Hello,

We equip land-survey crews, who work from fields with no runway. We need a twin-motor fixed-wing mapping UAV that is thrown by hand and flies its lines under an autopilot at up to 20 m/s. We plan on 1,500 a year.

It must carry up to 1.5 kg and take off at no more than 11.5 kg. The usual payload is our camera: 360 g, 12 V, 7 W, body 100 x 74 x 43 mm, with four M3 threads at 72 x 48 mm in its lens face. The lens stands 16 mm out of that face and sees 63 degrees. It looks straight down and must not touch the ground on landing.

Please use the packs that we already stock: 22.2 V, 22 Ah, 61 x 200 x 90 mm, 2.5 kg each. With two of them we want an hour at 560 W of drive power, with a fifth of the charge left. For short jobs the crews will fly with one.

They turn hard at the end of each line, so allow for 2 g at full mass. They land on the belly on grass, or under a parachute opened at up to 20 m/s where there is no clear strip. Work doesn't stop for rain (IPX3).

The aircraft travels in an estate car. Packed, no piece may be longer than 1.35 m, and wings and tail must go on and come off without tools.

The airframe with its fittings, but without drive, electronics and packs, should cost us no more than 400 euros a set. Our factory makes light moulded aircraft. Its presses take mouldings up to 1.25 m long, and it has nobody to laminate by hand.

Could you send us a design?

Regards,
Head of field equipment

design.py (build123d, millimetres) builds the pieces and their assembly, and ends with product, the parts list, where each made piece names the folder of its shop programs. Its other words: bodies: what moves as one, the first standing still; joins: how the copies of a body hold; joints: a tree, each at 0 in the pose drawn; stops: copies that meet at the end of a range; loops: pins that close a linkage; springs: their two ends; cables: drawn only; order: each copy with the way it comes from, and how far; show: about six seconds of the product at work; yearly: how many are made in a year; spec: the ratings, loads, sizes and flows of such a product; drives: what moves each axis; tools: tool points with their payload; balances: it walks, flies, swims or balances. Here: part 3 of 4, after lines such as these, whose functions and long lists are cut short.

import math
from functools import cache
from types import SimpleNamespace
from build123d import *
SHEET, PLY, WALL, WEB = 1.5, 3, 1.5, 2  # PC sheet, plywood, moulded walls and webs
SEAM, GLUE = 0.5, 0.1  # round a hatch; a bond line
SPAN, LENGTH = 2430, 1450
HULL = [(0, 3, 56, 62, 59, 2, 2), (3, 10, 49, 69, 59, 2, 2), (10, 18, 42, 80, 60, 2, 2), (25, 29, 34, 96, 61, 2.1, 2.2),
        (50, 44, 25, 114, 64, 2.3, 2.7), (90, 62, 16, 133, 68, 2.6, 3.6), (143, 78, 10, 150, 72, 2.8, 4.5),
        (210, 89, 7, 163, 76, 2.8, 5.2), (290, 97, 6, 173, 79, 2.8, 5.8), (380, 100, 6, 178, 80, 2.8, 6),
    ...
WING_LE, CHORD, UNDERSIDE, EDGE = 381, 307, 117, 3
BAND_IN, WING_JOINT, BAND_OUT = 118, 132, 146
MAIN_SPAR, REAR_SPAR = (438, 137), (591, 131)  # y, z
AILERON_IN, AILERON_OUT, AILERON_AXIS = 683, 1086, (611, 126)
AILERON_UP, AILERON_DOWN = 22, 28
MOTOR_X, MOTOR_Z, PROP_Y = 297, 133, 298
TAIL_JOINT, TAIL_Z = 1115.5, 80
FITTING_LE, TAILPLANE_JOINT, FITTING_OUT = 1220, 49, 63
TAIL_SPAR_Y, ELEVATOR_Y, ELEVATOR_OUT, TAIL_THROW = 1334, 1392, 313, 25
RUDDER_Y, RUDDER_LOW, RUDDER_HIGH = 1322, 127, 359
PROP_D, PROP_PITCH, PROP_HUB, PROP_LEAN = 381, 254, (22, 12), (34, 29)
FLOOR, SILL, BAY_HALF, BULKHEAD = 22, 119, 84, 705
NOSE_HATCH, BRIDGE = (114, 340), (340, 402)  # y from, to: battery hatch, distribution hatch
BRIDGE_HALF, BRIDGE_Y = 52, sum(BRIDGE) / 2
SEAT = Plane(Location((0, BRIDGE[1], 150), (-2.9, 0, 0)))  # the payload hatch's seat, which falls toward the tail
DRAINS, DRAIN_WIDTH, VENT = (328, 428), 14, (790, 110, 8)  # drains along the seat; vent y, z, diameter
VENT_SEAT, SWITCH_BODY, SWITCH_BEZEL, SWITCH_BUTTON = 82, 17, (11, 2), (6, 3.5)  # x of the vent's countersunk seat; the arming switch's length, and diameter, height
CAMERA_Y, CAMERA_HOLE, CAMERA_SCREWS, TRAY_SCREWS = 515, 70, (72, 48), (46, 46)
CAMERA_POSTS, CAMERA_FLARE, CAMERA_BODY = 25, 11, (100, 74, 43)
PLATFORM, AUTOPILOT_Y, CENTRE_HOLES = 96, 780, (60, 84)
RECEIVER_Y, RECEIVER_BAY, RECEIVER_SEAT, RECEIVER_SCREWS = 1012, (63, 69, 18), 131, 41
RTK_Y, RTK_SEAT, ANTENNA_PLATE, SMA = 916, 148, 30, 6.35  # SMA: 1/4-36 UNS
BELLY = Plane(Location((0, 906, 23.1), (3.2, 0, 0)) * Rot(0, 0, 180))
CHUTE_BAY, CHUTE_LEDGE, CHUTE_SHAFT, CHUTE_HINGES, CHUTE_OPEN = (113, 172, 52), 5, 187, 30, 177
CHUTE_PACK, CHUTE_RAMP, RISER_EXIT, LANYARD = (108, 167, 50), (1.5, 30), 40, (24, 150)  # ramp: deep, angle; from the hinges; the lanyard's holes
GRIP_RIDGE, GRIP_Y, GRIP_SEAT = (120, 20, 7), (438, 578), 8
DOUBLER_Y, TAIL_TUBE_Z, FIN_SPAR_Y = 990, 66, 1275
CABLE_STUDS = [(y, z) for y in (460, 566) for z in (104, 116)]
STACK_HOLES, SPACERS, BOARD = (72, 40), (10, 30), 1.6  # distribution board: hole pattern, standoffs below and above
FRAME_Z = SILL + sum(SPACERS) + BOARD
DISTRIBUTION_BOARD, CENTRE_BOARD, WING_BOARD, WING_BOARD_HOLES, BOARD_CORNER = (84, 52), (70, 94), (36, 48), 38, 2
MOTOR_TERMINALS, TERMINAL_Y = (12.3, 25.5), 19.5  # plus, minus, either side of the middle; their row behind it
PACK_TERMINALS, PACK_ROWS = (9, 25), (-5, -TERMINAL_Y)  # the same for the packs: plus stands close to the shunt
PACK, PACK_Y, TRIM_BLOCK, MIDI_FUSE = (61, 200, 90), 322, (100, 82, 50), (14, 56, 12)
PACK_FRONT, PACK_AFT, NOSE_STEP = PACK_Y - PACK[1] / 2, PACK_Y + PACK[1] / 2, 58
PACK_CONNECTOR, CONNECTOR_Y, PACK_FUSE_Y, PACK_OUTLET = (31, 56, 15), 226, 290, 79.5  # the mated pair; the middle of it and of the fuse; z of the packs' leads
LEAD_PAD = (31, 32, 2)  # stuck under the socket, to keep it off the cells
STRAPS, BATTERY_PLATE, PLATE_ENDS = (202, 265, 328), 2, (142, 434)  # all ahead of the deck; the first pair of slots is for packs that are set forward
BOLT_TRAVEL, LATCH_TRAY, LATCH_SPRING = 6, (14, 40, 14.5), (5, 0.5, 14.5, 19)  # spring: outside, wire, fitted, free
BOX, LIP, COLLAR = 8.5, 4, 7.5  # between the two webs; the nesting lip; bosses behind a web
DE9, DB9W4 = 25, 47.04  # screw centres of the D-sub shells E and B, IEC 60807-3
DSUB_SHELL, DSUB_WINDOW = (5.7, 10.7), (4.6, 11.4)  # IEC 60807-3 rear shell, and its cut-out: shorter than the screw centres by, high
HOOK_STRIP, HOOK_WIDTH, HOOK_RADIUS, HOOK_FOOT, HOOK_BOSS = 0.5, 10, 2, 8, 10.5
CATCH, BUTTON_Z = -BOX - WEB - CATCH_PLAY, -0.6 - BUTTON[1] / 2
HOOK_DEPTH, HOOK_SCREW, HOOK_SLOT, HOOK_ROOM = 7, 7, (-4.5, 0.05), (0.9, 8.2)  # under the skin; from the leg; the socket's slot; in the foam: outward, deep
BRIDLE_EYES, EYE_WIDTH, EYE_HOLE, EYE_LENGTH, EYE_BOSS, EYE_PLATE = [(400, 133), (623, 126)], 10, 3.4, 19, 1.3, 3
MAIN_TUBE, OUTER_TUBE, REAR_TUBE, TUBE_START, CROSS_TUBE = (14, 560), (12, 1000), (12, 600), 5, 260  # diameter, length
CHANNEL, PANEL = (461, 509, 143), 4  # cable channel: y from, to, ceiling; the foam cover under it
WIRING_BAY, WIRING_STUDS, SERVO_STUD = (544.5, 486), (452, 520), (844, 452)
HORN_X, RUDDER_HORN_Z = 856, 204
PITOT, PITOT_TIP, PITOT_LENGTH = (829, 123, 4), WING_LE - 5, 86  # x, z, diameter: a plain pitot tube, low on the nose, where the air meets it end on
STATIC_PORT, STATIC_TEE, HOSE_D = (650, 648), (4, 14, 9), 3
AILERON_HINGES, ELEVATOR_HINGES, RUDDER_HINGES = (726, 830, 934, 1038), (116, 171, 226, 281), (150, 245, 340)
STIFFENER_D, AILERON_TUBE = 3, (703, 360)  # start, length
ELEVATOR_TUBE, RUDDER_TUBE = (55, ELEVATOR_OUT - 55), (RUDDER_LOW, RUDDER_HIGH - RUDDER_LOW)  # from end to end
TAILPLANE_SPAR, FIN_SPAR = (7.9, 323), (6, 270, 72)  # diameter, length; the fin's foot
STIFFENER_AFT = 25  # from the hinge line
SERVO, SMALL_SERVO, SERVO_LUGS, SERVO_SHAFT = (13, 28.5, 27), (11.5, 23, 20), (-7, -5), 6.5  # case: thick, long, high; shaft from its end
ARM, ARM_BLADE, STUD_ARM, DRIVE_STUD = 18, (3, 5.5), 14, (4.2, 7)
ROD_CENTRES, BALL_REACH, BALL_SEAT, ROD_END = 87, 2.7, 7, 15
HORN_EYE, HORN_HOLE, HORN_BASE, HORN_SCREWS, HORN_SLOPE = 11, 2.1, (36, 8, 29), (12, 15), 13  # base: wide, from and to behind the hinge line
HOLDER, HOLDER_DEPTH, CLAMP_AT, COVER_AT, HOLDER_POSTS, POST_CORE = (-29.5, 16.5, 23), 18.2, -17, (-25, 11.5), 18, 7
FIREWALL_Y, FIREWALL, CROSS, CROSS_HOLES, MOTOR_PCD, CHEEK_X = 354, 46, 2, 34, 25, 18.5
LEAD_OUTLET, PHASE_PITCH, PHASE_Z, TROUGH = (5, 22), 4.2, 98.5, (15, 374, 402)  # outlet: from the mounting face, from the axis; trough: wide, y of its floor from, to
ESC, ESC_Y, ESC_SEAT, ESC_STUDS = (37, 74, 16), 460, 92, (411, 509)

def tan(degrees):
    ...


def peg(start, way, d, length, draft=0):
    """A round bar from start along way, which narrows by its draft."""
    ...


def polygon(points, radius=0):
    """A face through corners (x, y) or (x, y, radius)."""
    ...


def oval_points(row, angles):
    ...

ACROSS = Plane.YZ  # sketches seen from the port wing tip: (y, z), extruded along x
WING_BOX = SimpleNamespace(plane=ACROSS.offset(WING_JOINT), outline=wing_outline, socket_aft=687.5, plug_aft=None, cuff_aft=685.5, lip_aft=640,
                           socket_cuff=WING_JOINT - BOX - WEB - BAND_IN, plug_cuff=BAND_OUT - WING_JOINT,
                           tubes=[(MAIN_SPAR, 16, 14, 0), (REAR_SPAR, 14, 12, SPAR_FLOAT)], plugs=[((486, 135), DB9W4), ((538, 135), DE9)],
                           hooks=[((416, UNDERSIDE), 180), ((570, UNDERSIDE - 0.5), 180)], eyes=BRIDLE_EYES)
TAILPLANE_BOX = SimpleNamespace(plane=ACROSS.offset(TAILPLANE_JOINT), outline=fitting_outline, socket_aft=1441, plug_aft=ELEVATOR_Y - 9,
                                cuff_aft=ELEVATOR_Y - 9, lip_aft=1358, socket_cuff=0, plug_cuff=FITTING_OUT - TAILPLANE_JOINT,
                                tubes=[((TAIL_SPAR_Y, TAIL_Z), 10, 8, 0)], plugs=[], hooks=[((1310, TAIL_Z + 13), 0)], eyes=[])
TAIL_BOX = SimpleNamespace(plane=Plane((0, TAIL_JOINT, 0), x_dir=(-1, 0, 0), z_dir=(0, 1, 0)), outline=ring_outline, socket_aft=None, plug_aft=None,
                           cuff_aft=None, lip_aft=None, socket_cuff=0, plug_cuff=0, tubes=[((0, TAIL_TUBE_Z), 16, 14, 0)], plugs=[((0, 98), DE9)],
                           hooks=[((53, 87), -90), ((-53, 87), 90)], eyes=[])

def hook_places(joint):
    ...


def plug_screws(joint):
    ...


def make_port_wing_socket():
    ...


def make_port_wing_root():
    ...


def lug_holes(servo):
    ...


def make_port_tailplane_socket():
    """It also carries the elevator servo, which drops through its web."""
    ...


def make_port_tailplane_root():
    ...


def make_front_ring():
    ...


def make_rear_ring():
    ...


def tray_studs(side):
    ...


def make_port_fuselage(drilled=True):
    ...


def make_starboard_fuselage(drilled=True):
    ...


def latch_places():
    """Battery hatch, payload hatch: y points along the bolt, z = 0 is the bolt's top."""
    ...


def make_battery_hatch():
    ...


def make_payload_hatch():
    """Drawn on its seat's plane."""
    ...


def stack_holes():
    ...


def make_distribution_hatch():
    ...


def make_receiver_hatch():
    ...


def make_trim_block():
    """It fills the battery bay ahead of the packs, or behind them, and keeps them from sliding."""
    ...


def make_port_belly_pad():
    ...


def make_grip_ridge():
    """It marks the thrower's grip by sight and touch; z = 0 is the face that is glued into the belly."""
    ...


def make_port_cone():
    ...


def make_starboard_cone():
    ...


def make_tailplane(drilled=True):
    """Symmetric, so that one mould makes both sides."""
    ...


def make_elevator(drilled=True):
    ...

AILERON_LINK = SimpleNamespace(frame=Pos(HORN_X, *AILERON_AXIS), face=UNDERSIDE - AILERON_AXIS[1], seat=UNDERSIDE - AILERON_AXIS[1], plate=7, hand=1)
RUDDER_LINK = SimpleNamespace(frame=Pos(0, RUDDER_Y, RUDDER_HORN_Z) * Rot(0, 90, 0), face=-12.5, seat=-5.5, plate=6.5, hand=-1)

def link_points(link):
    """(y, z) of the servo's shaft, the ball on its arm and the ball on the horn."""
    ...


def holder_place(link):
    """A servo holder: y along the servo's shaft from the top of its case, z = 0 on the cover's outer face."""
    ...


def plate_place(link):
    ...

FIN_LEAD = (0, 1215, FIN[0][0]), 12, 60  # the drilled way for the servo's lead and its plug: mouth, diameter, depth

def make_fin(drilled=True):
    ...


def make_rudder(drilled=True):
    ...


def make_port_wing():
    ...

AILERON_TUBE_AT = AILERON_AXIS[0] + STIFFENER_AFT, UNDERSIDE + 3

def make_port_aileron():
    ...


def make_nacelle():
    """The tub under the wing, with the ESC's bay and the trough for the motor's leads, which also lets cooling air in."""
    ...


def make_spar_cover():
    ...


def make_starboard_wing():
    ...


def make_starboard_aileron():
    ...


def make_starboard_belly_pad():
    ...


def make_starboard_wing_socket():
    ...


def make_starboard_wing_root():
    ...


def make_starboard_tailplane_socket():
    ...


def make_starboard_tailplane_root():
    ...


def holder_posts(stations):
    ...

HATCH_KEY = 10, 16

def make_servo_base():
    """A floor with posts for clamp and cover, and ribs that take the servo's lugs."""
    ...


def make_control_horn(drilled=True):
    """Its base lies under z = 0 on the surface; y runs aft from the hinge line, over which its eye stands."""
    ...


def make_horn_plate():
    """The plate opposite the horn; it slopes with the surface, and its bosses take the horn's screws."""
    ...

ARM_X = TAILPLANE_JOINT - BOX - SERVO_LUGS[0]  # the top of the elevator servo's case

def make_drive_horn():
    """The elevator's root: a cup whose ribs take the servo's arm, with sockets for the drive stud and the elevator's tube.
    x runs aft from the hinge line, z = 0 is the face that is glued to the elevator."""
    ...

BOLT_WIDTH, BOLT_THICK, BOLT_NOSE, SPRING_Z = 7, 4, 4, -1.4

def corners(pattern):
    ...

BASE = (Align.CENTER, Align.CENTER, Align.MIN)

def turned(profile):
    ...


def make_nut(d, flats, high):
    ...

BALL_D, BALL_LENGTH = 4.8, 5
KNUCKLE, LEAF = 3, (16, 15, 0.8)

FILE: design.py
def make_dsub(pitch, male):
    """IEC 60807-3 shell; z = 0 is the back of its flange, and it mates toward +z."""
    def shell(grow):
        half = pitch / 2 - 4.3 + grow
        return polygon([(1.2 - half, -3.95 - grow), (half - 1.2, -3.95 - grow), (half, 3.95 + grow), (-half, 3.95 + grow)], 2 + grow)

    with BuildPart() as part:
        with BuildSketch():
            RectangleRounded(pitch + 5.8, 12.5, 1)
            with GridLocations(pitch, 0, 2, 1):
                Circle(1.55, mode=Mode.SUBTRACT)
        extrude(amount=1)
        with BuildSketch():
            RectangleRounded(pitch - DSUB_SHELL[0], DSUB_SHELL[1], 2)
        extrude(amount=-8)
        extrude(Pos(0, 0, 1) * shell(0.55 if male else 0), 6)
        if male:
            extrude(Pos(0, 0, 1.2) * shell(0.1), 6, mode=Mode.SUBTRACT)
    return part.part


def make_sma_socket():
    """A bulkhead socket; z = 0 bears on the back of its plate."""
    with BuildPart() as part:
        add(make_nut(1, 8, 2).moved(Pos(0, 0, -2)))
        add([peg((0, 0, -1), (0, 0, 1), SMA, 11), peg((0, 0, -8), (0, 0, 1), 4, 7)])
    return part.part


def make_telemetry_antenna():
    return turned([(SMA / 2, 0), (6.5, 0), (6.5, 20), (6, 22), (6, 125, 200), (3, 199, 2), (0, 201), (0, 8), (SMA / 2, 8)])


def make_rtk_antenna():
    return turned([(5.2, 0), (14.5, 0), (14.5, 8), (13.5, 10), (13, 55, 3), (0, 55), (0, 10), (SMA / 2, 10), (SMA / 2, 2), (5.2, 2)])


def make_arming_switch():
    """z = 0 is the back of its bezel, which takes the finger's push; the bezel lies flush with the skin, and the button stands clear of it by more than its stroke."""
    (bezel, rim), (button, proud), body = SWITCH_BEZEL, SWITCH_BUTTON, VENT[2] - GLUE
    return turned([(0, -SWITCH_BODY), (body / 2, -SWITCH_BODY), (body / 2, 0), (bezel / 2, 0), (bezel / 2, rim, 0.6), (button / 2, rim), (button / 2, rim + proud, 1), (0, rim + proud)])


def make_static_port():
    """Its run stands on z = 0, and its branch points forward."""
    d, long, branch = STATIC_TEE
    with BuildPart() as part:
        Cylinder((d - GLUE) / 2, long, align=BASE)
        add(peg((0, 0, long / 2), (0, -1, 0), HOSE_D - 0.8, branch))
        Hole(0.6)
        add(peg((0, 0, long / 2), (0, -1, 0), 1, branch), mode=Mode.SUBTRACT)
    return part.part


# ================================================================ where each copy goes, what holds it, and the order of assembly
LIFT = 35.4
UP, DOWN, FORE, AFT = (0, 0, 1), (0, 0, -1), (0, -1, 0), (0, 1, 0)
SIDES = {1: "Port", -1: "Starboard"}
places, bodies, joins, joints, loops, drives, springs, stops = {}, {"frame": []}, [], [], [], [], [], []


def put(piece, place=Location(), body="frame"):
    places.setdefault(piece, []).append(place)
    name = f"{piece}-{len(places[piece])}"
    bodies.setdefault(body, []).append(name)
    return name


def join(how, one, *others):
    joins.extend([one, other, how] for other in others)


def spot(point):
    x, y, z = point.position if isinstance(point, Location) else point
    return [round(x, 3), round(y, 3), round(z + LIFT, 3)]


def way_of(place, axis="z_dir", sign=1):
    return [round(sign * v, 5) for v in getattr(Plane(place), axis)]


def step(what, way=None, travel=20, **more):
    """One step of the order. Without a way, the copy comes along its own +z, as a screw does."""
    names = [what] if isinstance(what, str) else list(what)
    if way is None:
        piece, _, number = names[0].rpartition("-")
        way = way_of(places[piece][int(number) - 1])
    return {"put": names, "from": list(way), "travel": travel, **more}


def group(name, first, steps, way, travel, **more):
    """What is built aside on its first copy, and then put in as one."""
    return [{"group": name, "steps": [{"put": [first] if isinstance(first, str) else first}, *steps]}, step("@" + name, way, travel, **more)]


def sided(side):
    """Port places as they are, or mirrored for a piece that is symmetric across its own x, or for a flat one of a thickness."""
    def mirror_place(place, flat=None):
        if side > 0:
            return place
        at, over = Plane(place), lambda v: Vector(-v.X, v.Y, v.Z)
        if flat is None:
            return Plane(over(at.origin), x_dir=-over(at.x_dir), z_dir=over(at.z_dir)).location
        return Plane(over(at.origin + at.z_dir * flat), x_dir=over(at.x_dir), z_dir=-over(at.z_dir)).location

    return mirror_place


def facing(at, way):
    return Plane(at, z_dir=way).location


OVER = Rot(0, 180, 0)


def hinge(name, place, axis, on="frame", **more):
    joints.append({"name": name, "type": "hinge", "on": on, "moves": name, "at": spot(place), "axis": list(axis), **more})


def studs_and_screws(points, way, plate, hosts, screw="Stud screw"):
    """Studs glued into the foam along way, and the screws that hold a plate on them. Each stud has its thread formed before it goes in."""
    studs = [put("Foam stud", facing(at, way)) for at in points]
    for stud in studs:
        join("glue", stud, *hosts)
    return studs, [put(screw, facing(Vector(at) - Vector(way) * plate, -Vector(way))) for at in points]


def fit_socket(joint, at):
    """The sockets and the bridle plate on the fuselage's box."""
    frame = joint.plane.location
    steps = [step(put("D-sub 9 socket" if pitch == DE9 else "D-sub 9W4 socket", at(frame * Pos(*place, -BOX)))) for place, pitch in joint.plugs]
    steps.append(step([put("Box screw", at(frame * Pos(*place, 1 - BOX))) for place in plug_screws(joint)]))
    if joint.eyes:
        plate = frame * Pos(0, 0, EYE_BOSS - BOX)
        steps += [step(put("Bridle plate", at(plate, EYE_PLATE)), way_of(at(frame))),
                  step([put("Stud screw", at(plate * Pos(*place, EYE_PLATE))) for place in joint.eyes])]
    return steps


def fit_plug(joint, at, socket):
    """The hooks, their buttons and the plugs on the box that comes off."""
    frame = joint.plane.location
    hooks = [put("Latch hook", at(frame * place)) for place in hook_places(joint)]
    screws = [put("Stud screw", at(frame * place * Pos(0, -HOOK_SCREW, HOOK_BOSS + HOOK_STRIP))) for place in hook_places(joint)]
    buttons = [put("Latch button", at(frame * place * Pos(0, HOOK_STRIP / 2, BUTTON_Z) * Rot(-90, 0, 0))) for place in hook_places(joint)]
    for hook, button in zip(hooks, buttons):
        join("snap", hook, socket)
        join("glue", button, hook)
    steps = [step(hooks, travel=35), step(screws), *(step(button) for button in buttons)]
    if joint.plugs:
        steps += [step([put("D-sub 9 plug" if pitch == DE9 else "D-sub 9W4 plug", at(frame * Pos(*place) * OVER)) for place, pitch in joint.plugs]),
                  step([put("Box screw", at(frame * Pos(*place, -1) * OVER)) for place in plug_screws(joint)])]
    return steps


def fit_hinges(at, spots, fixed, moving, body):
    pairs = [(put("Hinge fork", at(place)), put("Hinge tongue", at(place), body)) for place in spots]
    for fork, tongue in pairs:
        join("glue", fork, fixed)
        join("glue", tongue, moving)
    return [step(pair, FORE) for pair in pairs]


def fit_servo(place, arm_place, body, kind="Servo"):
    case, output = put(f"{kind} case", place), put(f"{kind} output", place, body)
    arm, screw = put("Servo arm", arm_place, body), put("Arm screw", place * Pos(0, 0, ARM_BLADE[1]), body)
    join("press", arm, output)
    return case, output, arm, screw


def fit_linkage(link, at, name, foam, surface, axis, cover_name, kind):
    """Holder, servo, rod and horn of an aileron or the rudder: the steps on the wing, on the surface, and those that couple the two."""
    shaft, arm_ball, horn_ball = link_points(link)
    holder, outward, hand = holder_place(link), way_of(at(link.frame), sign=-1), link.hand
    along = lambda x, point: link.frame * Pos(x, *point) * Rot(0, 90 * hand, 0)
    servo = along(-hand * sum(ARM_BLADE) / 2, shaft)
    base, pad = put("Servo base", at(holder)), put("Servo pad", at(holder * Pos(0, CLAMP_AT, HOLDER_DEPTH - WALL) * OVER))
    join("glue", base, foam, pad)
    case, output, arm, arm_screw = fit_servo(at(servo), at(servo * Rot(0, 0, -90 * hand)), f"{name} servo")
    clamp, cover = put("Servo clamp", at(holder * Pos(0, CLAMP_AT, SHEET))), put(cover_name, at(holder, SHEET))
    clamp_screws = [put("Holder screw", at(holder * Pos(*post, SHEET) * OVER)) for post in holder_posts([CLAMP_AT])]
    cover_screws = [put("Holder screw", at(holder * Pos(*post) * OVER)) for post in holder_posts(COVER_AT)]
    on_wing = [step(base, outward, 25), step(pad, outward, 25), *group(f"{name} servo", [case, output], [step(arm), step(arm_screw)], outward, 25),
               step(clamp, outward), step(clamp_screws), step(cover, outward), step(cover_screws)]

    horn, plate = put("Control horn", at(link.frame * Pos(0, 0, link.seat)), name), put("Horn plate", at(plate_place(link)), name)
    seats = [link.frame * Pos(way * HORN_SCREWS[0], HORN_SCREWS[1], link.seat) for way in (-1, 1)]
    spacers = [put(f"{kind} horn spacer", at(seat), name) for seat in seats]
    screws = [put(f"{kind} horn screw", at(seat * Pos(0, 0, -WALL) * OVER), name) for seat in seats]
    join("glue", surface, horn, plate)
    on_surface = [step(plate), step(spacers, outward), step(horn, outward), step(screws)]

    offset = hand * ((ARM_BLADE[1] - ARM_BLADE[0]) / 2 + BALL_REACH)
    ends = [along(offset, point) for point in (arm_ball, horn_ball)]
    run, side_way = (ends[1].position - ends[0].position).normalized(), Plane(ends[0]).z_dir
    rod = put("Pushrod", at(facing(ends[0].position + run * BALL_SEAT, run)), f"{name} rod")
    rod_steps, pins, nuts = [], [], []
    for end, toward, body in zip(ends, (run, -run), (f"{name} servo", name)):
        place = at(Plane(end.position, x_dir=toward.cross(side_way), z_dir=side_way).location)
        rod_steps.append(step(put("Plain nut", place * Pos(0, ROD_END) * Rot(-90, 0, 0), f"{name} rod"), way_of(place, "y_dir", -1)))
        rod_steps.append(step([put("Link socket", place, f"{name} rod"), put("Link ball", at(end), body)], way_of(place, "y_dir", -1)))
        pins.append(put("Link screw", at(end * Pos(0, 0, BALL_LENGTH - BALL_REACH)), body))
        nuts.append(put("Lock nut", at(end * Pos(0, 0, ARM_BLADE[0] - ARM_BLADE[1] - BALL_REACH) * OVER), body))
    hinge(f"{name} servo", at(servo), axis)
    hinge(f"{name} rod", at(ends[0]), axis, on=f"{name} servo")
    loops.append({"between": [f"{name} rod", name], "at": spot(at(ends[1])), "axis": list(axis)})
    ratio = -horn_ball[1] / ARM
    drives.append({"joint": name, "by": [case, output], "rated": round(0.31 * ratio, 2), "peak": round(0.41 * ratio, 2), "speed": round(460 / ratio)})
    return on_wing, on_surface, [*group(f"{name} rod", rod, rod_steps, way_of(at(ends[0])), 8), step(pins), step(nuts, travel=5)]


def fit_motor(side, wing):
    """The plywood frame on the main spar, the motor and the propeller."""
    name, x = f"{SIDES[side].lower()} propeller", side * MOTOR_X
    nose = lambda y, *at: Pos(x, y, MOTOR_Z) * Rot(90, 0, 0) * Pos(*at or (0, 0))
    walls = [put("Firewall", nose(FIREWALL_Y + k * PLY)) for k in (1, 2)]
    nuts = [put("Blind nut", nose(FIREWALL_Y + 2 * PLY, *at) * OVER) for at in corners((CROSS_HOLES, CROSS_HOLES))]
    cheeks = [put("Nacelle cheek", ACROSS.offset(x + way * CHEEK_X - PLY / 2).location * Pos(*MAIN_SPAR)) for way in (-1, 1)]
    main, outer = (put(tube, facing((side * TUBE_START, *MAIN_SPAR), (side, 0, 0))) for tube in ("Main wing tube", "Outer wing tube"))
    join("glue", walls[0], walls[1], *cheeks)
    join("glue", walls[1], *nuts)
    join("glue", main, outer, wing, *cheeks)
    join("glue", wing, outer, *walls)
    frame = group(f"{name} frame", walls[0], [step(walls[1], AFT), step(nuts), step(cheeks, AFT), step(main, (side, 0, 0), 330), step(outer, (side, 0, 0), 580)], DOWN, 60)

    face = FIREWALL_Y - CROSS
    cross, stator, rotor = put("Motor cross", nose(FIREWALL_Y)), put("Motor stator", nose(face)), put(f"{SIDES[side]} motor rotor", nose(face), name)
    pattern = corners((MOTOR_PCD / math.sqrt(2),) * 2)
    motor_screws = [put("Motor screw", nose(FIREWALL_Y, *at) * OVER) for at in pattern]
    cross_screws = [put("Cross screw", nose(face, *at)) for at in corners((CROSS_HOLES, CROSS_HOLES))]
    join("glue", stator, *motor_screws)  # thread locker
    for nut, screw in zip(nuts, cross_screws):
        join("glue", nut, screw)  # thread locker
    motor = [*group(f"{name} motor", [stator, rotor], [step(cross, AFT), step(motor_screws)], FORE, 20), step(cross_screws, travel=60)]

    propeller = put(f"{SIDES[side]} propeller", nose(PROP_Y) * Rot(0, 0, side * PROP_LEAN[side < 0]), name)
    nut = put(f"{SIDES[side]} spinner nut", nose(PROP_Y - PROP_HUB[1] / 2), name)
    hinge(name, nose(PROP_Y), (0, side, 0))
    # rated: 280 W at the 6700 rpm of the cruise; peak: 70 A; speed: unloaded
    drives.append({"joint": name, "by": [stator, rotor], "rated": 0.4, "peak": 1.3, "speed": 66600})
    return walls, frame, motor, [step(propeller, travel=30), step(nut)]


def fit_wing(side, socket):
    at, hand, out = sided(side), SIDES[side], (side, 0, 0)
    name = f"{hand.lower()} aileron"
    wing = put(f"{hand} wing")
    walls, frame, motor, propeller = fit_motor(side, wing)
    rear = put("Rear wing tube", facing((side * TUBE_START, *REAR_SPAR), out))
    pitot = put("Pitot tube", facing((side * PITOT[0], PITOT_TIP, PITOT[1]), AFT))
    static = put("Static port", Pos(side * STATIC_PORT[0], STATIC_PORT[1], UNDERSIDE))
    cover, root = put("Spar cover", at(Pos(0, 0, UNDERSIDE), PANEL)), put(f"{hand} wing root", at(WING_BOX.plane.location))
    join("glue", wing, rear, pitot, static, cover, root)
    x, y = side * WIRING_BAY[0], WIRING_BAY[1]
    board_studs, board_screws = studs_and_screws([(x, y + way * WING_BOARD_HOLES / 2, CHANNEL[2]) for way in (-1, 1)], UP, BOARD, [wing])
    lid_studs, lid_screws = studs_and_screws([(x, at_y, UNDERSIDE + SHEET) for at_y in WIRING_STUDS], UP, SHEET, [wing])
    bay_stud, bay_screw = studs_and_screws([(side * SERVO_STUD[0], SERVO_STUD[1], UNDERSIDE + SHEET)], UP, SHEET, [wing])
    # the root box goes on while the tubes' glue is wet, so that its collars, not the foam, set their distance
    steps = [*frame, step([rear, pitot, static], DOWN, 40), step(board_studs + lid_studs + bay_stud, DOWN, 40), step(cover, DOWN),
             *group(f"{hand} root", root, fit_plug(WING_BOX, at, socket), (-side, 0, 0), 160),
             step(put("Wing board", Pos(x, y, CHANNEL[2]) * OVER), DOWN, 40), step(board_screws, travel=40),
             step(put("Wiring cover", at(Pos(0, 0, UNDERSIDE), SHEET)), DOWN), step(lid_screws)]
    sensor = put("Airspeed sensor", Pos(side * (PITOT[0] + 12), CHANNEL[0] + 19, CHANNEL[2]) * OVER)
    join("glue", sensor, wing)  # foam tape
    steps.append(step(sensor, DOWN, 40))

    aileron = put(f"{hand} aileron", body=name)
    tube = put("Aileron tube", facing((side * AILERON_TUBE[0], *AILERON_TUBE_AT), out), name)
    join("glue", tube, aileron)
    hinge(name, (side * HORN_X, *AILERON_AXIS), (1, 0, 0), range=[-AILERON_DOWN, AILERON_UP])
    on_wing, on_surface, coupling = fit_linkage(AILERON_LINK, at, name, wing, aileron, (1, 0, 0), "Wing servo cover", "Aileron")
    hinges = fit_hinges(at, [Pos(at_x, *AILERON_AXIS) for at_x in AILERON_HINGES], wing, aileron, name)
    steps += [*on_wing, step(bay_screw), *group(name, aileron, [step(tube, DOWN), *on_surface, *hinges], AFT, 100), *coupling]

    x = side * MOTOR_X
    tub, esc, lid = put("Nacelle", Pos(x, 0, 0)), put("ESC", Pos(x, ESC_Y, ESC_SEAT)), put("ESC cover", Pos(x, 0, ESC_SEAT - SHEET))
    join("glue", tub, wing, cover, *walls)
    join("glue", esc, lid)  # double-sided tape
    studs, screws = studs_and_screws([(x, at_y, ESC_SEAT) for at_y in ESC_STUDS], UP, SHEET, [tub])
    steps += [step(tub, DOWN, 40), step(studs, DOWN), *group(f"{hand} ESC", lid, [step(esc)], DOWN, 30), step(screws), *motor]
    return group(f"{hand} wing", wing, steps, out, 160) + propeller


def fit_tailplane(side, cone):
    """The steps on the tail cone, and those that build the tailplane and push it home."""
    at, hand, out = sided(side), SIDES[side], (side, 0, 0)
    name, flip = f"{hand.lower()} elevator", Pos(0, 0, TAIL_Z) * Rot(0, 90 - 90 * side, 0)
    socket = put(f"{hand} tailplane socket", at(TAILPLANE_BOX.plane.location))
    join("glue", socket, cone)
    servo = at(Pos(ARM_X, ELEVATOR_Y, TAIL_Z) * Rot(0, 90, 0))
    case, output, arm, arm_screw = fit_servo(servo, servo, name)
    screws = [put("Holder screw", servo * Pos(0, y, SERVO_LUGS[1])) for y in lug_holes(SERVO)]
    stud = put("Drive stud", servo * Pos(0, STUD_ARM, ARM_BLADE[1]), name)
    nut = put("Lock nut", servo * Pos(0, STUD_ARM, ARM_BLADE[0]) * OVER, name)
    on_cone = [step(socket, out, 30), step([case, output], out, 40), step(screws), *group(f"{name} arm", arm, [step(stud), step(nut)], out, 20), step(arm_screw)]

    foam, spar = put("Tailplane", flip), put("Tailplane spar", flip * facing((SEAM, TAIL_SPAR_Y, 0), (1, 0, 0)))
    root = put(f"{hand} tailplane root", at(TAILPLANE_BOX.plane.location))
    elevator = put("Elevator", flip, name)
    tube = put("Elevator tube", flip * facing((ELEVATOR_TUBE[0], ELEVATOR_Y + STIFFENER_AFT, 0), (1, 0, 0)), name)
    horn = put("Drive horn", flip * ACROSS.offset(FITTING_OUT).location * Pos(ELEVATOR_Y, 0), name)
    join("glue", foam, spar, root)
    join("glue", elevator, tube)
    join("glue", horn, elevator, tube)
    hinges = fit_hinges(at, [Pos(x, ELEVATOR_Y, TAIL_Z) for x in ELEVATOR_HINGES], foam, elevator, name)
    hinge(name, (side * ELEVATOR_HINGES[1], ELEVATOR_Y, TAIL_Z), (1, 0, 0), range=[-TAIL_THROW, TAIL_THROW])
    drives.append({"joint": name, "by": [case, output], "rated": 0.31, "peak": 0.41, "speed": 460})
    inward = (-side, 0, 0)
    steps = [step(spar, inward, 280), *group(f"{hand} tailplane root", root, fit_plug(TAILPLANE_BOX, at, socket), inward, 80),
             *group(name, elevator, [step(tube, inward, 270), step(horn, inward), *hinges], AFT, 70)]
    return on_cone, group(f"{hand} tailplane", foam, steps, out, 70)


def fit_tail(front_ring):
    at = sided(1)
    port, starboard = put("Port cone"), put("Starboard cone")
    tube, joiner = put("Tail tube", facing((0, DOUBLER_Y, TAIL_TUBE_Z), AFT)), put("Tailplane joiner", facing((-48.7, TAIL_SPAR_Y, TAIL_Z), (1, 0, 0)))
    fin, spar, ring = put("Fin"), put("Fin spar", Pos(0, FIN_SPAR_Y, FIN_SPAR[2])), put("Rear ring", TAIL_BOX.plane.location)
    join("glue", port, starboard)
    for half in (port, starboard):
        join("glue", half, tube, joiner, fin, spar, ring)
    rudder, stiffener = put("Rudder", body="rudder"), put("Rudder tube", Pos(0, RUDDER_Y + STIFFENER_AFT, RUDDER_TUBE[0]), "rudder")
    join("glue", fin, spar)
    join("glue", rudder, stiffener)
    hinge("rudder", (0, RUDDER_Y, RUDDER_HORN_Z), UP, range=[-TAIL_THROW, TAIL_THROW])
    on_fin, on_rudder, coupling = fit_linkage(RUDDER_LINK, at, "rudder", fin, rudder, UP, "Fin servo cover", "Rudder")
    hinges = fit_hinges(at, [Pos(0, RUDDER_Y, z) * Rot(0, 90, 0) for z in RUDDER_HINGES], fin, rudder, "rudder")
    fin_steps = [step(spar, DOWN, 240), *on_fin, *group("rudder", rudder, [step(stiffener, DOWN, 240), *on_rudder, *hinges], AFT, 90), *coupling]
    sides = [fit_tailplane(side, cone) for side, cone in ((1, port), (-1, starboard))]
    steps = [step([tube, joiner], (-1, 0, 0), 60), step(starboard, (-1, 0, 0), 60), *group("fin", fin, fin_steps, UP, 80),
             *group("rear ring", ring, fit_plug(TAIL_BOX, at, front_ring), FORE, 150), *sides[0][0], *sides[1][0]]
    return group("tail", port, steps, AFT, 140) + sides[0][1] + sides[1][1]


MOTOR_FUSE = MAIN_SPAR[0] - 2, 73  # y, z: upright on the main stiffener's leg
PAYLOAD_SUPPLY, PAYLOAD_REGULATOR = (375, 94.5), (17, 43, 7)  # y, z: on the starboard main stiffener's arm, beside the packs


def fit_half(side):
    """What is glued and screwed to a fuselage half's wall before the two are closed."""
    half, inward = put(f"{SIDES[side]} fuselage"), (-side, 0, 0)
    wall = ACROSS.offset(side * (BAY_HALF - SHEET / 2) - SHEET / 2).location
    stiffeners = [put("Main stiffener", wall * Pos(*MAIN_SPAR)), put("Rear stiffener", wall * Pos(*REAR_SPAR))]
    on_stiffener = lambda at: Pos(side * (BAY_HALF - SHEET), *at) * Rot(0, -90 * side, 0)
    units = [put("Motor fuse", on_stiffener(MOTOR_FUSE) * Rot(0, 0, 90))] + ([put("Regulator 12 V", on_stiffener(PAYLOAD_SUPPLY))] if side < 0 else [])
    join("glue", half, *stiffeners)
    join("glue", stiffeners[0], *units)  # taped on
    studs, screws = studs_and_screws([(side * BAY_HALF, *at) for at in CABLE_STUDS], (side, 0, 0), SHEET, [half])
    return half, stiffeners[0], [step(stiffeners + studs, inward, 100), step([put("Cable plate", wall), *units], inward, 100), step(screws, travel=100)]


def fit_latch(place, name, hatch):
    wide, long, high = LATCH_TRAY
    tray, bolt, lid = put("Latch tray", place), put("Latch bolt", place, name), put("Latch lid", place * Pos(0, 0, high))
    seat, heel = (place * Pos(0, WALL - long + y, SPRING_Z) for y in (0, LATCH_SPRING[2]))
    spring = put("Latch spring", seat * Rot(-90, 0, 0))
    join("glue", tray, hatch, lid)
    back = way_of(place, "y_dir", -1)
    joints.append({"name": name, "type": "slide", "on": "frame", "moves": name, "at": spot(place * Pos(0, -10, -2)), "axis": back, "range": [0, BOLT_TRAVEL]})
    stops.extend([{"joint": name, "at": 0, "between": [bolt, tray]}, {"joint": name, "at": BOLT_TRAVEL, "between": [bolt, lid]}])
    springs.append({"copy": spring, "from": ["frame", spot(seat)], "to": [name, spot(heel)]})
    return [step(tray, UP, 30), *group(name, bolt, [step(spring, back)], UP, 30)], step(lid)


def fit_parachute(halves):
    """The airflow throws the hatch open, its lanyard pulls the pilot chute out, and that drags the bag from the bay. The canopy is the largest that the maker
    gives for this bay, for 8 kg: it recovers the aircraft with one pack and its camera (7 kg); with two packs the aircraft lands on its pads."""
    down = way_of(BELLY.location, sign=-1)
    servo = BELLY.location * Pos(0, CHUTE_SHAFT, ARM_BLADE[0]) * Rot(0, 0, -90) * OVER
    base = put("Parachute servo base", BELLY.location * Pos(0, CHUTE_SHAFT, ARM_BLADE[0] - SERVO_LUGS[0]))
    sill = put("Parachute sill", BELLY.location * Pos(0, 0, PLY))
    for ply in (base, sill):
        join("glue", ply, *halves)
    case, output, arm, arm_screw = fit_servo(servo, servo * Rot(0, 0, 90), "parachute latch", "Parachute servo")
    screws = [put("Lug screw", servo * Pos(0, y, SERVO_LUGS[1])) for y in lug_holes(SMALL_SERVO)]
    nuts = [put("Plain nut", servo * Pos(0, y, SERVO_LUGS[0] - PLY) * OVER) for y in lug_holes(SMALL_SERVO)]
    join("glue", base, *nuts)
    packed = BELLY.location * Pos(0, CHUTE_BAY[1] / 2, 2 * PLY)
    canopy = put("Parachute", packed, "parachute")
    hatch, stiffener = put("Parachute hatch", BELLY.location, "parachute hatch"), put("Parachute hatch stiffener", BELLY.location * Pos(0, 0, PLY), "parachute hatch")
    join("glue", hatch, stiffener)
    pivot, pairs = BELLY.location * Pos(0, 1 - CHUTE_LEDGE - SEAM / 2, -KNUCKLE / 2), []
    for half, side in zip(halves, SIDES):
        place = pivot * Pos(-side * CHUTE_HINGES, 0, 0)
        pairs.append([put("Hatch hinge leaf", place), put("Hatch hinge flap", place, "parachute hatch")])
        join("glue", pairs[-1][0], half)
        join("glue", pairs[-1][1], hatch)
    hinge("parachute latch", servo, down, range=[0, 90])
    hinge("parachute hatch", pivot, (1, 0, 0), range=[0, CHUTE_OPEN], after={"parachute latch": 90}, holds_by=[arm, hatch], lifted=True)  # the arm keeps it shut; only the airflow keeps it open
    stops.extend({"joint": "parachute hatch", "at": angle, "between": [hatch, stop]} for angle, stop in ((0, sill), (CHUTE_OPEN, halves[0])))
    joints.append({"name": "parachute", "type": "slide", "on": "frame", "moves": "parachute", "at": spot(packed), "axis": down, "range": [0, 120], "comes_out": True,
                   "after": {"parachute latch": 90, "parachute hatch": CHUTE_OPEN}, "holds_by": [stiffener, canopy], "lifted": True})
    drives.append({"joint": "parachute latch", "by": [case, output], "rated": 0.16, "peak": 0.2, "speed": 600})
    return [*group("parachute servo", base, [step(nuts), step([case, output], down, 40), step(screws)], down, 40), step(sill, down, 30), step(canopy, down, 70),
            *group("parachute hatch", hatch, [step(stiffener), *(step(pair, down) for pair in pairs)], down, 20), step(arm), step(arm_screw)]


PACK_TOP = FLOOR + BATTERY_PLATE + PACK[2]

def fit_fuselage():
    (port, port_eye, port_steps), (starboard, starboard_eye, starboard_steps) = fit_half(1), fit_half(-1)
    halves, across = (port, starboard), (-1, 0, 0)

    def inside(piece, place):
        copy = put(piece, place)
        join("glue", copy, *halves)
        return copy

    # structure
    join("glue", port, starboard)
    deck, floor = inside("Hatch rim", Pos(0, 0, SILL - SHEET)), inside("Battery plate", Pos(0, 0, FLOOR))
    stop = inside("Battery stop", Plane.XZ.offset(-PACK_AFT - PLY).location * Pos(0, FLOOR + BATTERY_PLATE))
    join("glue", stop, floor)
    doubler = inside("Tail doubler", Plane.XZ.offset(-DOUBLER_Y - PLY).location)
    socket_tube = put("Tail socket tube", facing((0, DOUBLER_Y - 1, TAIL_TUBE_Z), AFT))
    platform = inside("Autopilot board", Pos(0, AUTOPILOT_Y, PLATFORM - PLY))
    low = [put("Short standoff", Pos(*at, SILL)) for at in stack_holes()]
    feet = [put("Short standoff", Pos(x, AUTOPILOT_Y + y, PLATFORM)) for x, y in corners(CENTRE_HOLES)]
    steps = [{"put": [port]}, *port_steps,
             *group("deck", deck, [step(low), step([put("Nylon screw", Pos(*at, SILL - SHEET) * OVER) for at in stack_holes()])], across, 190),
             *group("platform", platform, [step(feet), step([put("Long screw", Pos(x, AUTOPILOT_Y + y, PLATFORM - PLY) * OVER) for x, y in corners(CENTRE_HOLES)])], across, 110),
             *group("tail socket", doubler, [step(socket_tube, AFT)], across, 110), *group("battery floor", floor, [step(stop, UP)], across, 190),
             *group("starboard half", starboard, starboard_steps, across, 120)]
    cross_tube = inside("Main cross tube", facing((-CROSS_TUBE / 2, *MAIN_SPAR), (1, 0, 0)))
    join("glue", cross_tube, port_eye, starboard_eye)
    ring = inside("Front ring", TAIL_BOX.plane.location)
    join("glue", socket_tube, doubler, ring)
    steps += [step([cross_tube, put("Rear cross tube", facing((-CROSS_TUBE / 2, *REAR_SPAR), (1, 0, 0)))], across, 270),
              *group("front ring", ring, fit_socket(TAIL_BOX, sided(1)), AFT, 30)]
    sockets = []
    for side, half in zip(SIDES, halves):
        box, pad = put(f"{SIDES[side]} wing socket", sided(side)(WING_BOX.plane.location)), put(f"{SIDES[side]} belly pad")
        join("glue", half, box, pad)
        sockets.append(box)
        steps += [*group(f"{SIDES[side]} wing socket", box, fit_socket(WING_BOX, sided(side)), (side, 0, 0), 30), step(pad, DOWN)]
    steps.append(step([inside("Grip ridge", Pos(0, y, GRIP_SEAT) * OVER) for y in GRIP_Y], DOWN))

    top = PLATFORM + SPACERS[0] + BOARD
    centre, autopilot = put("Centre board", Pos(0, AUTOPILOT_Y, top - BOARD)), put("Autopilot", Pos(0, AUTOPILOT_Y, top))
    small = put("Regulator 5 V", Pos(42, AUTOPILOT_Y, PLATFORM))
    large, radio = put("Regulator 6 V", Pos(61, BRIDGE_Y, SILL)), put("Telemetry radio", Pos(-60, BRIDGE_Y, SILL))
    switch = put("Arming switch", facing((-VENT_SEAT, *VENT[:2]), across))
    join("glue", autopilot, centre)
    join("glue", small, platform)
    join("glue", deck, large, radio)
    join("glue", switch, starboard)
    steps += [step(small, UP, 80), step(centre, UP, 80), step([put("Standoff screw", Pos(x, AUTOPILOT_Y + y, top)) for x, y in corners(CENTRE_HOLES)], travel=60),
              step(autopilot, UP, 70), step(switch, across, 30), step([large, radio], FORE, 70),
              step(put("Distribution board", Pos(0, BRIDGE_Y, SILL + SPACERS[0])), UP, 60),
              step([put("Long standoff", Pos(*at, SILL + SPACERS[0] + BOARD)) for at in stack_holes()], travel=60)]
    seat = RECEIVER_SEAT - RECEIVER_BAY[2]
    receiver_board, receiver = inside("Receiver board", Pos(0, RECEIVER_Y, seat - PLY)), put("Satellite receiver", Pos(0, RECEIVER_Y - 4, seat))
    join("glue", receiver, receiver_board)
    points = [(0, RECEIVER_Y + way * RECEIVER_SCREWS, RECEIVER_SEAT) for way in (-1, 1)]
    studs, screws = studs_and_screws(points, DOWN, SHEET, halves)
    lid, plate = put("Receiver hatch"), put("Receiver plate", Pos(0, 0, RECEIVER_SEAT))
    join("glue", lid, plate)
    steps += [step(receiver_board, UP, 50), step(receiver, UP, 50), step(studs, UP, 30), *group("receiver hatch", plate, [step(lid, UP)], UP, 30), step(screws, travel=30)]
    rtk = Pos(0, RTK_Y, RTK_SEAT)
    steps += [*group("RTK socket", inside("Antenna plate", rtk), [step(put("SMA socket", rtk), DOWN), step(put("SMA nut", rtk * Pos(0, 0, SHEET)))], UP, 20),
              step(put("RTK antenna", rtk * Pos(0, 0, SHEET)))]

    # payload, parachute and packs
    studs, screws = [], []
    for side, half in zip(SIDES, halves):
        some, more = studs_and_screws(tray_studs(side), DOWN, PLY, [half], "Tray screw")
        studs, screws = studs + some, screws + more
    tray = Pos(0, CAMERA_Y, FLOOR)
    camera = tray * Pos(0, 0, PLY + CAMERA_POSTS)
    posts = [put("Camera post", camera * Pos(*at) * OVER) for at in corners(CAMERA_SCREWS)]
    fixings = [put("Long screw", tray * Pos(*at) * OVER) for at in corners(CAMERA_SCREWS)]
    steps += [step(studs, UP, 160), *group("camera", put("Camera", camera), [step(posts), step(put("Camera tray", tray), DOWN), step(fixings)], UP, 180),
              step(screws, travel=160), step(inside("Gutter rim", SEAT.location), UP, 50), *fit_parachute(halves)]
    packs = [put("Battery pack", Pos(side * (PACK[0] + GLUE) / 2, PACK_Y, FLOOR + BATTERY_PLATE)) for side in SIDES]
    straps = [put("Battery strap", Pos(0, y, FLOOR)) for y in STRAPS[1:]]
    leads = []
    for side, pack in zip(SIDES, packs):  # connector and fuse lie on the pack and its straps, where their short, stiff leads keep them
        x = side * sum(PACK_TERMINALS) / 2
        pad = put("Lead pad", Pos(x, CONNECTOR_Y + (PACK_CONNECTOR[1] - LEAD_PAD[1]) / 2, PACK_TOP))
        fuse = put("Pack fuse", Pos(side * PACK_TERMINALS[0], PACK_FUSE_Y, PACK_TOP + 1))
        plug, socket = (put(half, Pos(x, CONNECTOR_Y, PACK_TOP + LEAD_PAD[2])) for half in ("Pack plug", "Pack socket"))
        join("glue", pad, socket)
        join("rests", pad, pack)
        leads += [step(pad, UP, 70), step(fuse, UP, 70), step([plug, socket], UP, 70)]
    for strap in straps:
        join("tie", strap, *packs)
    trim = put("Trim block", Pos(0, PACK_FRONT - TRIM_BLOCK[1] / 2, FLOOR + BATTERY_PLATE))
    join("rests", trim, floor)
    # The straps are threaded through the plate before it is glued in, and lie open until the packs have been lowered through the hatch and pushed aft.
    slide = [[0, 1 - TRIM_BLOCK[1], 0], [0, 0, 160]]
    steps += [*({"put": [pack], "path": slide} for pack in packs), {"put": straps, "in_place": "wound"}, step(trim, UP, 140), *leads]
    return steps, sockets, ring


def fit_hatches():
    steps, lids = [], []
    for name, place, seat, pivot, angle in (("Battery", latch_places()[0], Pos(0, 0, SILL), (0, NOSE_HATCH[0], 143), 24),
                                            ("Payload", latch_places()[1], SEAT.location * Pos(0, 0, SHEET), (0, 863, 156), -18)):
        hatch, stiffener = put(f"{name} hatch", Location() if name == "Battery" else SEAT.location), put(f"{name} hatch stiffener", seat)
        key_x, key_y = BAY_HALF - 0.4 - HATCH_KEY[0] / 2, NOSE_HATCH[1] - 4 - HATCH_KEY[1] / 2
        keys = [put("Battery hatch key", seat * Pos(side * key_x, key_y, -PLY)) for side in SIDES if name == "Battery"]
        join("glue", stiffener, hatch, *keys)
        latch, lid = fit_latch(place, f"{name.lower()} bolt", hatch)
        lids.append(lid)
        steps += group(f"{name} hatch", hatch, [*(step(ply, DOWN) for ply in (stiffener, *keys)), *latch], UP, 60,
                       turn={"at": spot(pivot), "axis": [1, 0, 0], "angle": angle})
    top = Pos(0, BRIDGE_Y, FRAME_Z)
    frame, plate = put("Hatch frame", top), put("Antenna plate", top * Pos(0, 0, -SHEET))
    join("glue", frame, plate)
    screws = [put("Long screw", Pos(*at, FRAME_Z + SHEET)) for at in stack_holes()]
    lid, magnets = put("Distribution hatch"), [put("Magnet", Pos(*at, FRAME_Z + SHEET + 2.4)) for at in stack_holes()]
    for magnet, screw in zip(magnets, screws):
        join("glue", magnet, lid)
        join("magnet", magnet, screw)
    return steps + [*group("hatch frame", frame, [step(plate, DOWN), step(put("SMA socket", top * Pos(0, 0, -SHEET)), DOWN), step(put("SMA nut", top * Pos(0, 0, SHEET)))], UP, 40),
                    step(screws), *lids, *group("distribution hatch", lid, [step(magnets, DOWN)], UP, 30), step(put("Telemetry antenna", top * Pos(0, 0, SHEET + 2)), travel=30)]


order, wing_sockets, front_ring = fit_fuselage()
order += fit_tail(front_ring) + fit_wing(1, wing_sockets[0]) + fit_wing(-1, wing_sockets[1]) + fit_hatches()


def copies(piece, shape):
    return [Pos(0, 0, LIFT) * place * shape for place in places[piece]]


# ================================================================ wiring
# 22.2 V, 15 A in cruise and 140 A at full throttle, which one pack's way bears alone: two 6S packs in parallel, each through 8 AWG leads, a 150 A connector,
#   a 125 A fuse and ring lugs on 180 A press-fit terminals (plus M5, minus M4) to the distribution board (shunt, surge clamp, fused feeds).
#   The autopilot watches their voltage, and the speed controllers cut off at 3.2 V a cell.
#   Each motor, 70 A at most: ring lugs on 85 A terminals (plus M5, minus M4), a 60 A fuse, which holds 70 A for minutes, and for each pole two 14 AWG wires
#   and two 40 A contacts of the root's 9W4, 35 A each; a 100 A speed controller; three 12 AWG phases through the trough under the firewall.
# 12 V, 3 A: the payload's regulator, on a 3 A fuse and a plug of its own on the distribution board. It feeds the camera (0.6 A), or another payload of up to 36 W.
# 6 V, 10 A: the large regulator, fused by branch on the centre board.
#   Aileron servos: nine-pin D-sub at the root, wing board. Parachute servo: its own lead. Elevator and rudder servos: nine-pin D-sub at the tail joint, and
#   three extension leads that are laid in the open cone, so that each servo unplugs at its own pocket.
# 5 V, 3 A: the small regulator, through the centre board to the autopilot alone, whose current-limited outputs feed radio, satellite receiver and camera trigger.
#   Each airspeed sensor has an I2C bus of its own, and takes its 5 V from that bus's plug through a 0.2 A resettable fuse.
# Leads between boards and units are wired pin for pin. I2C, GH-4: 5 V, SCL, SDA, ground. Servos, PH-3, in the order of their cores: pulse, 6 V, ground.
#   Throttles, GH-3: the same, with the middle open. The autopilot's outputs, GH-10: open, 1 to 8, ground.
# The autopilot's eight pulse outputs go through the centre board to the six servos and the two throttles; the arming switch enables them all.
RED, BLACK, ORANGE, WHITE = "#c0281e plastic", "black rubber", "#d8741e plastic", "white plastic"
# each kind of lead: the diameter of a core, and the finish of each core side by side
PACK_PLUS, PACK_MINUS, MOTOR_PLUS, MOTOR_MINUS = (6.3, [RED]), (6.3, [BLACK]), (3.5, [RED, RED]), (3.5, [BLACK, BLACK])  # 8 AWG; twice 14 AWG
PHASE, HEAVY_PAIR, PAIR = (4, [BLACK]), (2.2, [RED, BLACK]), (1.4, [RED, BLACK])
SERVO_LEAD, SIGNAL, BRAID, COAX = (1.2, [BLACK, RED, ORANGE]), (1, [BLACK, WHITE, RED]), (2.6, [BLACK]), (2, [BLACK])
CORD, HOSE = (1.2, ["#77797e plastic"]), (HOSE_D, ["clear"])
cables = []


def lead(kind, *corners, side=1):
    """A lead along straight runs."""
    d, cores = kind
    points = [Vector(side * x, y, z) for x, y, z in corners]
    runs = [b - a for a, b in zip(points, points[1:])]
    across = runs[0].cross(runs[1] if runs[1:] else Vector(UP)).normalized()
    through = [(points[0], runs[0], across)]
    for k, (corner, before, after) in enumerate(zip(points[1:], runs, runs[1:])):
        turn, room = before.get_angle(after), min(before.length / (1 + (k > 0)), after.length / (1 + (k < len(runs) - 2)))
        back = max((2.5 + len(cores) / 2) * d * tan(turn / 2), min(0.9 * room, 12))
        through.append((corner - before.normalized() * back, before, across))
        across = across.rotate(Axis((0, 0, 0), before.cross(after)), turn) if turn > 0.01 else across
        through.append((corner + after.normalized() * back, after, across))
    through.append((points[-1], runs[-1], across))
    for k, finish in enumerate(cores):
        off = d * (k - (len(cores) - 1) / 2)
        cables.append({"d": d, "finish": finish,
                       "through": [["frame", spot(at + across * off), [round(v, 4) for v in way.normalized()]] for at, way, across in through]})


def wire_fuselage():
    mid, top, y = SILL + SPACERS[0] + BOARD + 4.5, PLATFORM + SPACERS[0] + BOARD, AUTOPILOT_Y
    port_z, wall, camera = top + 11.4, BAY_HALF - 5, FLOOR + PLY + CAMERA_POSTS + 30
    for side in SIDES:
        z, lug, plug, socket = PACK_TOP + LEAD_PAD[2] + PACK_CONNECTOR[2] / 2, SILL + SPACERS[0] + BOARD + 7, CONNECTOR_Y - PACK_CONNECTOR[1] / 2, CONNECTOR_Y + PACK_CONNECTOR[1] / 2
        front, aft, loop = PACK_FUSE_Y - MIDI_FUSE[1] / 2, PACK_FUSE_Y + MIDI_FUSE[1] / 2, plug - 36
        for wire, x, row, start in zip((PACK_PLUS, PACK_MINUS), PACK_TERMINALS, PACK_ROWS, (aft, socket)):
            lead(wire, (x, PACK_FRONT, PACK_OUTLET), (x, loop, PACK_OUTLET), (x, loop, z), (x, plug, z), side=side)
            lead(wire, (x, start, z), (x, aft + 9, z), (x, aft + 23, lug), (x, BRIDGE_Y + row, lug), side=side)
        lead(PACK_PLUS, (PACK_TERMINALS[0], socket, z), (PACK_TERMINALS[0], front, z), side=side)
    # regulators, and the pack's readings
    lead(HEAVY_PAIR, (37.5, 377.5, 140), (37.5, 377.5, 153), (48, 360, 153), (48, 360, SILL + 13))
    lead(HEAVY_PAIR, (61, 398.5, 125), (61, 415, 125), (61, 428, 108), (wall, 462, 92), (wall, 640, 92), (20, 690, 112), (0, 715, 128), (0, y - 33, 128), (0, y - 33, top + 10))
    lead(PAIR, (37.5, 363.5, 140), (37.5, 363.5, 149), (44, 376, 149), (44, 396, 135), (44, 415, 130), (45, 425, 108), (wall, 455, 85), (wall, 640, 85),
         (42, 685, 99.5), (42, y - 15, 99.5))
    lead(PAIR, (42, y + 15, 99.5), (42, y + 25, 99.5), (42, y + 25, 125), (27, y - 15, 125), (27, y - 15, top + 6))
    lead(SIGNAL, (36.5, 377.5, mid), (36.5, 377.5, 146), (44, 384, 146), (44, 396, 135), (44, 415, 130), (45, 425, 108), (wall, 455, 85), (wall, 640, 85),
         (28.5, 700, port_z), (28.5, y - 30, port_z), (28.5, y - 30, top + 4), side=-1)
    (at, z), end = PAYLOAD_SUPPLY, PAYLOAD_SUPPLY[0] + PAYLOAD_REGULATOR[1] / 2
    lead(PAIR, (37.5, 363.5, 140), (37.5, 363.5, 153), (48, 376, 153), (48, 394, 137), (48, 408, 132), (wall, 408, 132), (wall, 408, z + 4), (wall, end, z + 4), side=-1)
    lead(PAIR, (wall, end, z - 4), (wall, 406, z - 4), (66, 418, 88), (66, 432, 85), (35, 455, camera), (35, CAMERA_Y - CAMERA_BODY[1] / 2, camera), side=-1)
    # the autopilot's own leads: centre board, radio, camera, arming switch, antennas, satellite receiver
    for x, at in ((-29.5, y), (-29.5, y + 27), (28.5, y + 3), (28.5, y + 17)):
        lead(SIGNAL, (x, at, top + 4), (x, at, port_z), (math.copysign(20, x), at, port_z))
    lead(SIGNAL, (60, 396, 125), (60, 415, 125), (60, 428, 108), (wall, 462, 92), (wall, 640, 92), (18, 700, port_z), (18, y - 28, port_z), side=-1)
    lead(SIGNAL, (30, CAMERA_Y + CAMERA_BODY[1] / 2, camera), (30, 600, camera), (18, 690, 112), (18, 715, port_z), (18, y - 28, port_z))
    lead(SIGNAL, (SWITCH_BODY - VENT_SEAT, *VENT[:2]), (-46, *VENT[:2]), (-36, y + 20, port_z), (-20, y + 20, port_z))
    lead(COAX, (-49, BRIDGE_Y, SILL + 12), (-49, BRIDGE_Y, 144), (0, BRIDGE_Y, 144), (0, BRIDGE_Y, FRAME_Z - SHEET - 8))
    lead(COAX, (0, RTK_Y, RTK_SEAT - 8), (0, RTK_Y, 107), (12, 890, 109), (12, 850, 110), (12, 834, 117), (12, y + 28, 117))
    lead(SIGNAL, (0, RECEIVER_Y + 19, 120), (0, RECEIVER_Y + 27.5, 120), (0, RECEIVER_Y + 27.5, 97), (-12, 1015, 91), (-12, 975, 91), (-12, 930, 97),
         (-12, 856, 108), (-12, 834, 117), (-12, y + 28, 117))
    # to the parachute servo and the tail joint
    way_in = (BELLY.from_local_coords((0, CHUTE_SHAFT + out, 21)) for out in (22, SMALL_SERVO[0] / 2))
    lead(SERVO_LEAD, (18, y + 41, top + 5), (18, y + 41, 125), (18, 750, 125), (22, 696, 118), *way_in)
    for x in (-6, 0, 6):
        lead(SERVO_LEAD, (x, y + 41, top + 5), (x, y + 41, 121), (x, 834, 121), (x, 856, 106), (x, 930, 96), (x, 975, 89), (x, 1010, 89), (x, 1075, 98), (x, TAIL_JOINT - BOX - 8, 98))


def wire_tail():
    start = TAIL_JOINT + 8
    lead(SERVO_LEAD, (0, start, 98), (0, FIN_LEAD[0][1], 97), (0, FIN_LEAD[0][1], RUDDER_HORN_Z - sum(ARM_BLADE) / 2 - SERVO[2]))
    for side in SIDES:
        lead(SERVO_LEAD, (6, start, 98), (6, 1285, 93), (3.5, 1300, 93), (3.5, 1362, 93.5), (3.5, 1378, TAIL_Z), (ARM_X - SERVO[2], 1378, TAIL_Z), side=side)


def wire_wing(side):
    ((power, z), _), ((signal, _), _) = WING_BOX.plugs
    inner, outer, esc_top, top = WING_JOINT - BOX - 8, WING_JOINT + 8, ESC_SEAT + ESC[2], PLATFORM + SPACERS[0] + BOARD
    (bay_x, bay_y), board = WIRING_BAY, CHANNEL[2] - BOARD
    (plus, minus), lug, (fuse_y, fuse_z), half = MOTOR_TERMINALS, SILL + SPACERS[0] + BOARD + 6, MOTOR_FUSE, MIDI_FUSE[1] / 2
    start, wall, fore, aft = BRIDGE_Y + TERMINAL_Y, BAY_HALF - SHEET - MIDI_FUSE[2] / 2, power - 12, power + 12
    lead(MOTOR_PLUS, (plus, start, lug), (plus, 406, lug - 2), (plus + 6, fuse_y - 3, 120), (wall, fuse_y, 120), (wall, fuse_y, fuse_z + half), side=side)
    lead(MOTOR_PLUS, (wall, fuse_y, fuse_z - half), (wall, fuse_y, 31), (70, 470, 31), (66, aft + 4, 70), (66, aft + 4, 104), (100, aft, z), (inner, aft, z), side=side)
    lead(MOTOR_MINUS, (minus, start, lug), (minus, 404, lug - 2), (minus + 4, 425, 122), (minus + 12, 445, 100), (68, fore + 2, 100), (100, fore + 4, z), (inner, fore, z), side=side)
    for way, wire, y in ((-1, MOTOR_MINUS, fore), (1, MOTOR_PLUS, aft)):
        lead(wire, (outer, y, z), (200, y, z), (240, 472 + way * 4, 134), (MOTOR_X + way * 6, 472 + way * 4, 134), (MOTOR_X + way * 6, 472 + way * 4, esc_top), side=side)
        x, y = 12.5 + way * 4, signal + way * 3
        lead(BRAID, (x, AUTOPILOT_Y - 41, top + 5), (x, AUTOPILOT_Y - 41, 123), (x + 6, 720, 123), (x + 25, 690, 108), (72 + 1.5 * way, 640, 106 + 2 * way),
             (72 + 1.5 * way, y + 8, 106 + 2 * way), (95, y + 6, z), (inner, y, z), side=side)
        lead(BRAID, (outer, y, z), (175, y, z), (200, 503 + way * 2, 128), (240, 499 + way * 2, 125), (bay_x + way * 4, bay_y + 11, 125), (bay_x + way * 4, bay_y + 11, board - 5), side=side)
    outlet, high = FIREWALL_Y - CROSS - LEAD_OUTLET[0], esc_top + 14
    for x in (MOTOR_X - PHASE_PITCH, MOTOR_X, MOTOR_X + PHASE_PITCH):
        lead(PHASE, (x, outlet, MOTOR_Z - LEAD_OUTLET[1]), (x, outlet, PHASE_Z), (x, TROUGH[1] - 4, PHASE_Z), (x, TROUGH[2], high), (x, ESC_Y, high), (x, ESC_Y, esc_top), side=side)
    y = bay_y - 10
    throttle, servo, sensor = (bay_x + side * x for x in (-2, 9, -11.5))
    lead(SERVO_LEAD, (MOTOR_X + 13, 464, esc_top), (MOTOR_X + 13, 464, 127), (400, y, 127), (throttle, y, 127), (throttle, y, board - 4), side=side)
    lead(SERVO_LEAD, (servo, y, board - 5), (servo, y, 124), (600, 490, 124), (790, 505.5, 126.5), (HORN_X - sum(ARM_BLADE) / 2 - SERVO[2], 505.5, 126.5), side=side)
    lead(SIGNAL, (sensor, y, board - 4), (sensor, y, 130), (600, 470, 130), (700, 470, 130), (800, 480, 138), (PITOT[0] + 1, 480, 138), side=side)
    (x, z, _), (port_x, port_y), branch, nipples = PITOT, STATIC_PORT, UNDERSIDE + STATIC_TEE[1] / 2, CHANNEL[2] - 9
    lead(HOSE, (x, PITOT_TIP + PITOT_LENGTH, z), (x, 475, z), (x + 20, 475, z), (x + 20, 475, nipples), side=side)  # total pressure
    lead(HOSE, (port_x, port_y - STATIC_TEE[2], branch), (port_x, 570, branch), (port_x, 485, branch + 8), (800, 485, z), (x + 20, 485, z), (x + 20, 485, nipples), side=side)  # static pressure


def rig_parachute():
    """Four bridle cords lie on the back and are gathered behind the wing. They run on together round the tail's tip, so that the canopy
    clears the tailplane, and along the boom's side into the bay, through a groove over the hatch's edge. The rear pair is 220 longer than it lies,
    so that the aircraft hangs level; that slack is packed with the canopy, and the four are drawn as one riser"""
    gather, eye = (0, 859, 155.5), WING_JOINT - BOX + EYE_BOSS + EYE_PLATE / 2
    front, aft = ((eye, y, z + EYE_LENGTH + EYE_WIDTH / 2) for y, z in BRIDLE_EYES)
    for side in SIDES:
        lead(CORD, front, (119, 440, 160), (106, 480, 162), (64, 630, 166), (38, 721, 164), gather, side=side)
        lead(CORD, aft, (90, 694, 147), (66, 738, 153.5), (45, 776, 158), (26, 812, 158), gather, side=side)
    rows = [(y + (y > 1430), half + 2, belly - 2, back + 2, *rest) for y, half, belly, back, *rest in HULL if 1111 <= y < LENGTH]
    over, under = ([next(oval_points(row, [angle])) for row in rows] for angle in (66, -62))
    way_in = [BELLY.from_local_coords((-x, RISER_EXIT, 7.5)) for x in (73, CHUTE_PACK[0] / 2)]
    lead(CORD, gather, (19, RTK_Y, 151.2), (19, 1000, 145), *over, (1.5, LENGTH + 2.5, 85), *under[::-1], (59.5, 1000, 41), (70, 900, 31), *way_in)
    (x, y), forward = LANYARD, way_of(BELLY.location, "y_dir", -1)
    ends = (BELLY.from_local_coords(at) for at in ((x, y, PLY + 0.7), (x, y - 45, 2 * PLY - 0.7)))
    cables.append({"d": CORD[0], "finish": CORD[1][0], "through": [[body, spot(at), forward] for body, at in zip(("parachute hatch", "parachute"), ends)]})


wire_fuselage()
wire_tail()
wire_wing(1)
wire_wing(-1)
rig_parachute()


if __name__ == "__main__":
    assembly = Compound(children=[
        *copies("Port fuselage", make_port_fuselage()),  # Port fuselage
        *copies("Starboard fuselage", make_starboard_fuselage()),  # Starboard fuselage
        *copies("Battery hatch", make_battery_hatch()),  # Battery hatch
        *copies("Distribution hatch", make_distribution_hatch()),  # Distribution hatch
        *copies("Payload hatch", make_payload_hatch()),  # Payload hatch
        *copies("Receiver hatch", make_receiver_hatch()),  # Receiver hatch
        *copies("Port cone", make_port_cone()),  # Port cone
        *copies("Starboard cone", make_starboard_cone()),  # Starboard cone
        *copies("Fin", make_fin()),  # Fin
        *copies("Rudder", make_rudder()),  # Rudder
        *copies("Tailplane", make_tailplane()),  # Tailplane
        *copies("Elevator", make_elevator()),  # Elevator
        *copies("Port wing", make_port_wing()),  # Port wing
        *copies("Starboard wing", make_starboard_wing()),  # Starboard wing
        *copies("Port aileron", make_port_aileron()),  # Port aileron
        *copies("Starboard aileron", make_starboard_aileron()),  # Starboard aileron
        *copies("Nacelle", make_nacelle()),  # Nacelle
        *copies("Spar cover", make_spar_cover()),  # Spar cover
        *copies("Trim block", make_trim_block()),  # Trim block
        *copies("Port belly pad", make_port_belly_pad()),  # Port belly pad
        *copies("Starboard belly pad", make_starboard_belly_pad()),  # Starboard belly pad
        *copies("Grip ridge", make_grip_ridge()),  # Grip ridge
        *copies("Port wing socket", make_port_wing_socket()),  # Port wing socket
        *copies("Starboard wing socket", make_starboard_wing_socket()),  # Starboard wing socket
        *copies("Port wing root", make_port_wing_root()),  # Port wing root
        *copies("Starboard wing root", make_starboard_wing_root()),  # Starboard wing root
        *copies("Port tailplane socket", make_port_tailplane_socket()),  # Port tailplane socket
        *copies("Starboard tailplane socket", make_starboard_tailplane_socket()),  # Starboard tailplane socket
        *copies("Port tailplane root", make_port_tailplane_root()),  # Port tailplane root
        *copies("Starboard tailplane root", make_starboard_tailplane_root()),  # Starboard tailplane root
        *copies("Front ring", make_front_ring()),  # Front ring
        *copies("Rear ring", make_rear_ring()),  # Rear ring
        *copies("Drive horn", make_drive_horn()),  # Drive horn
        *copies("Control horn", make_control_horn()),  # Control horn
        *copies("Horn plate", make_horn_plate()),  # Horn plate
        *copies("Servo base", make_servo_base()),  # Servo base
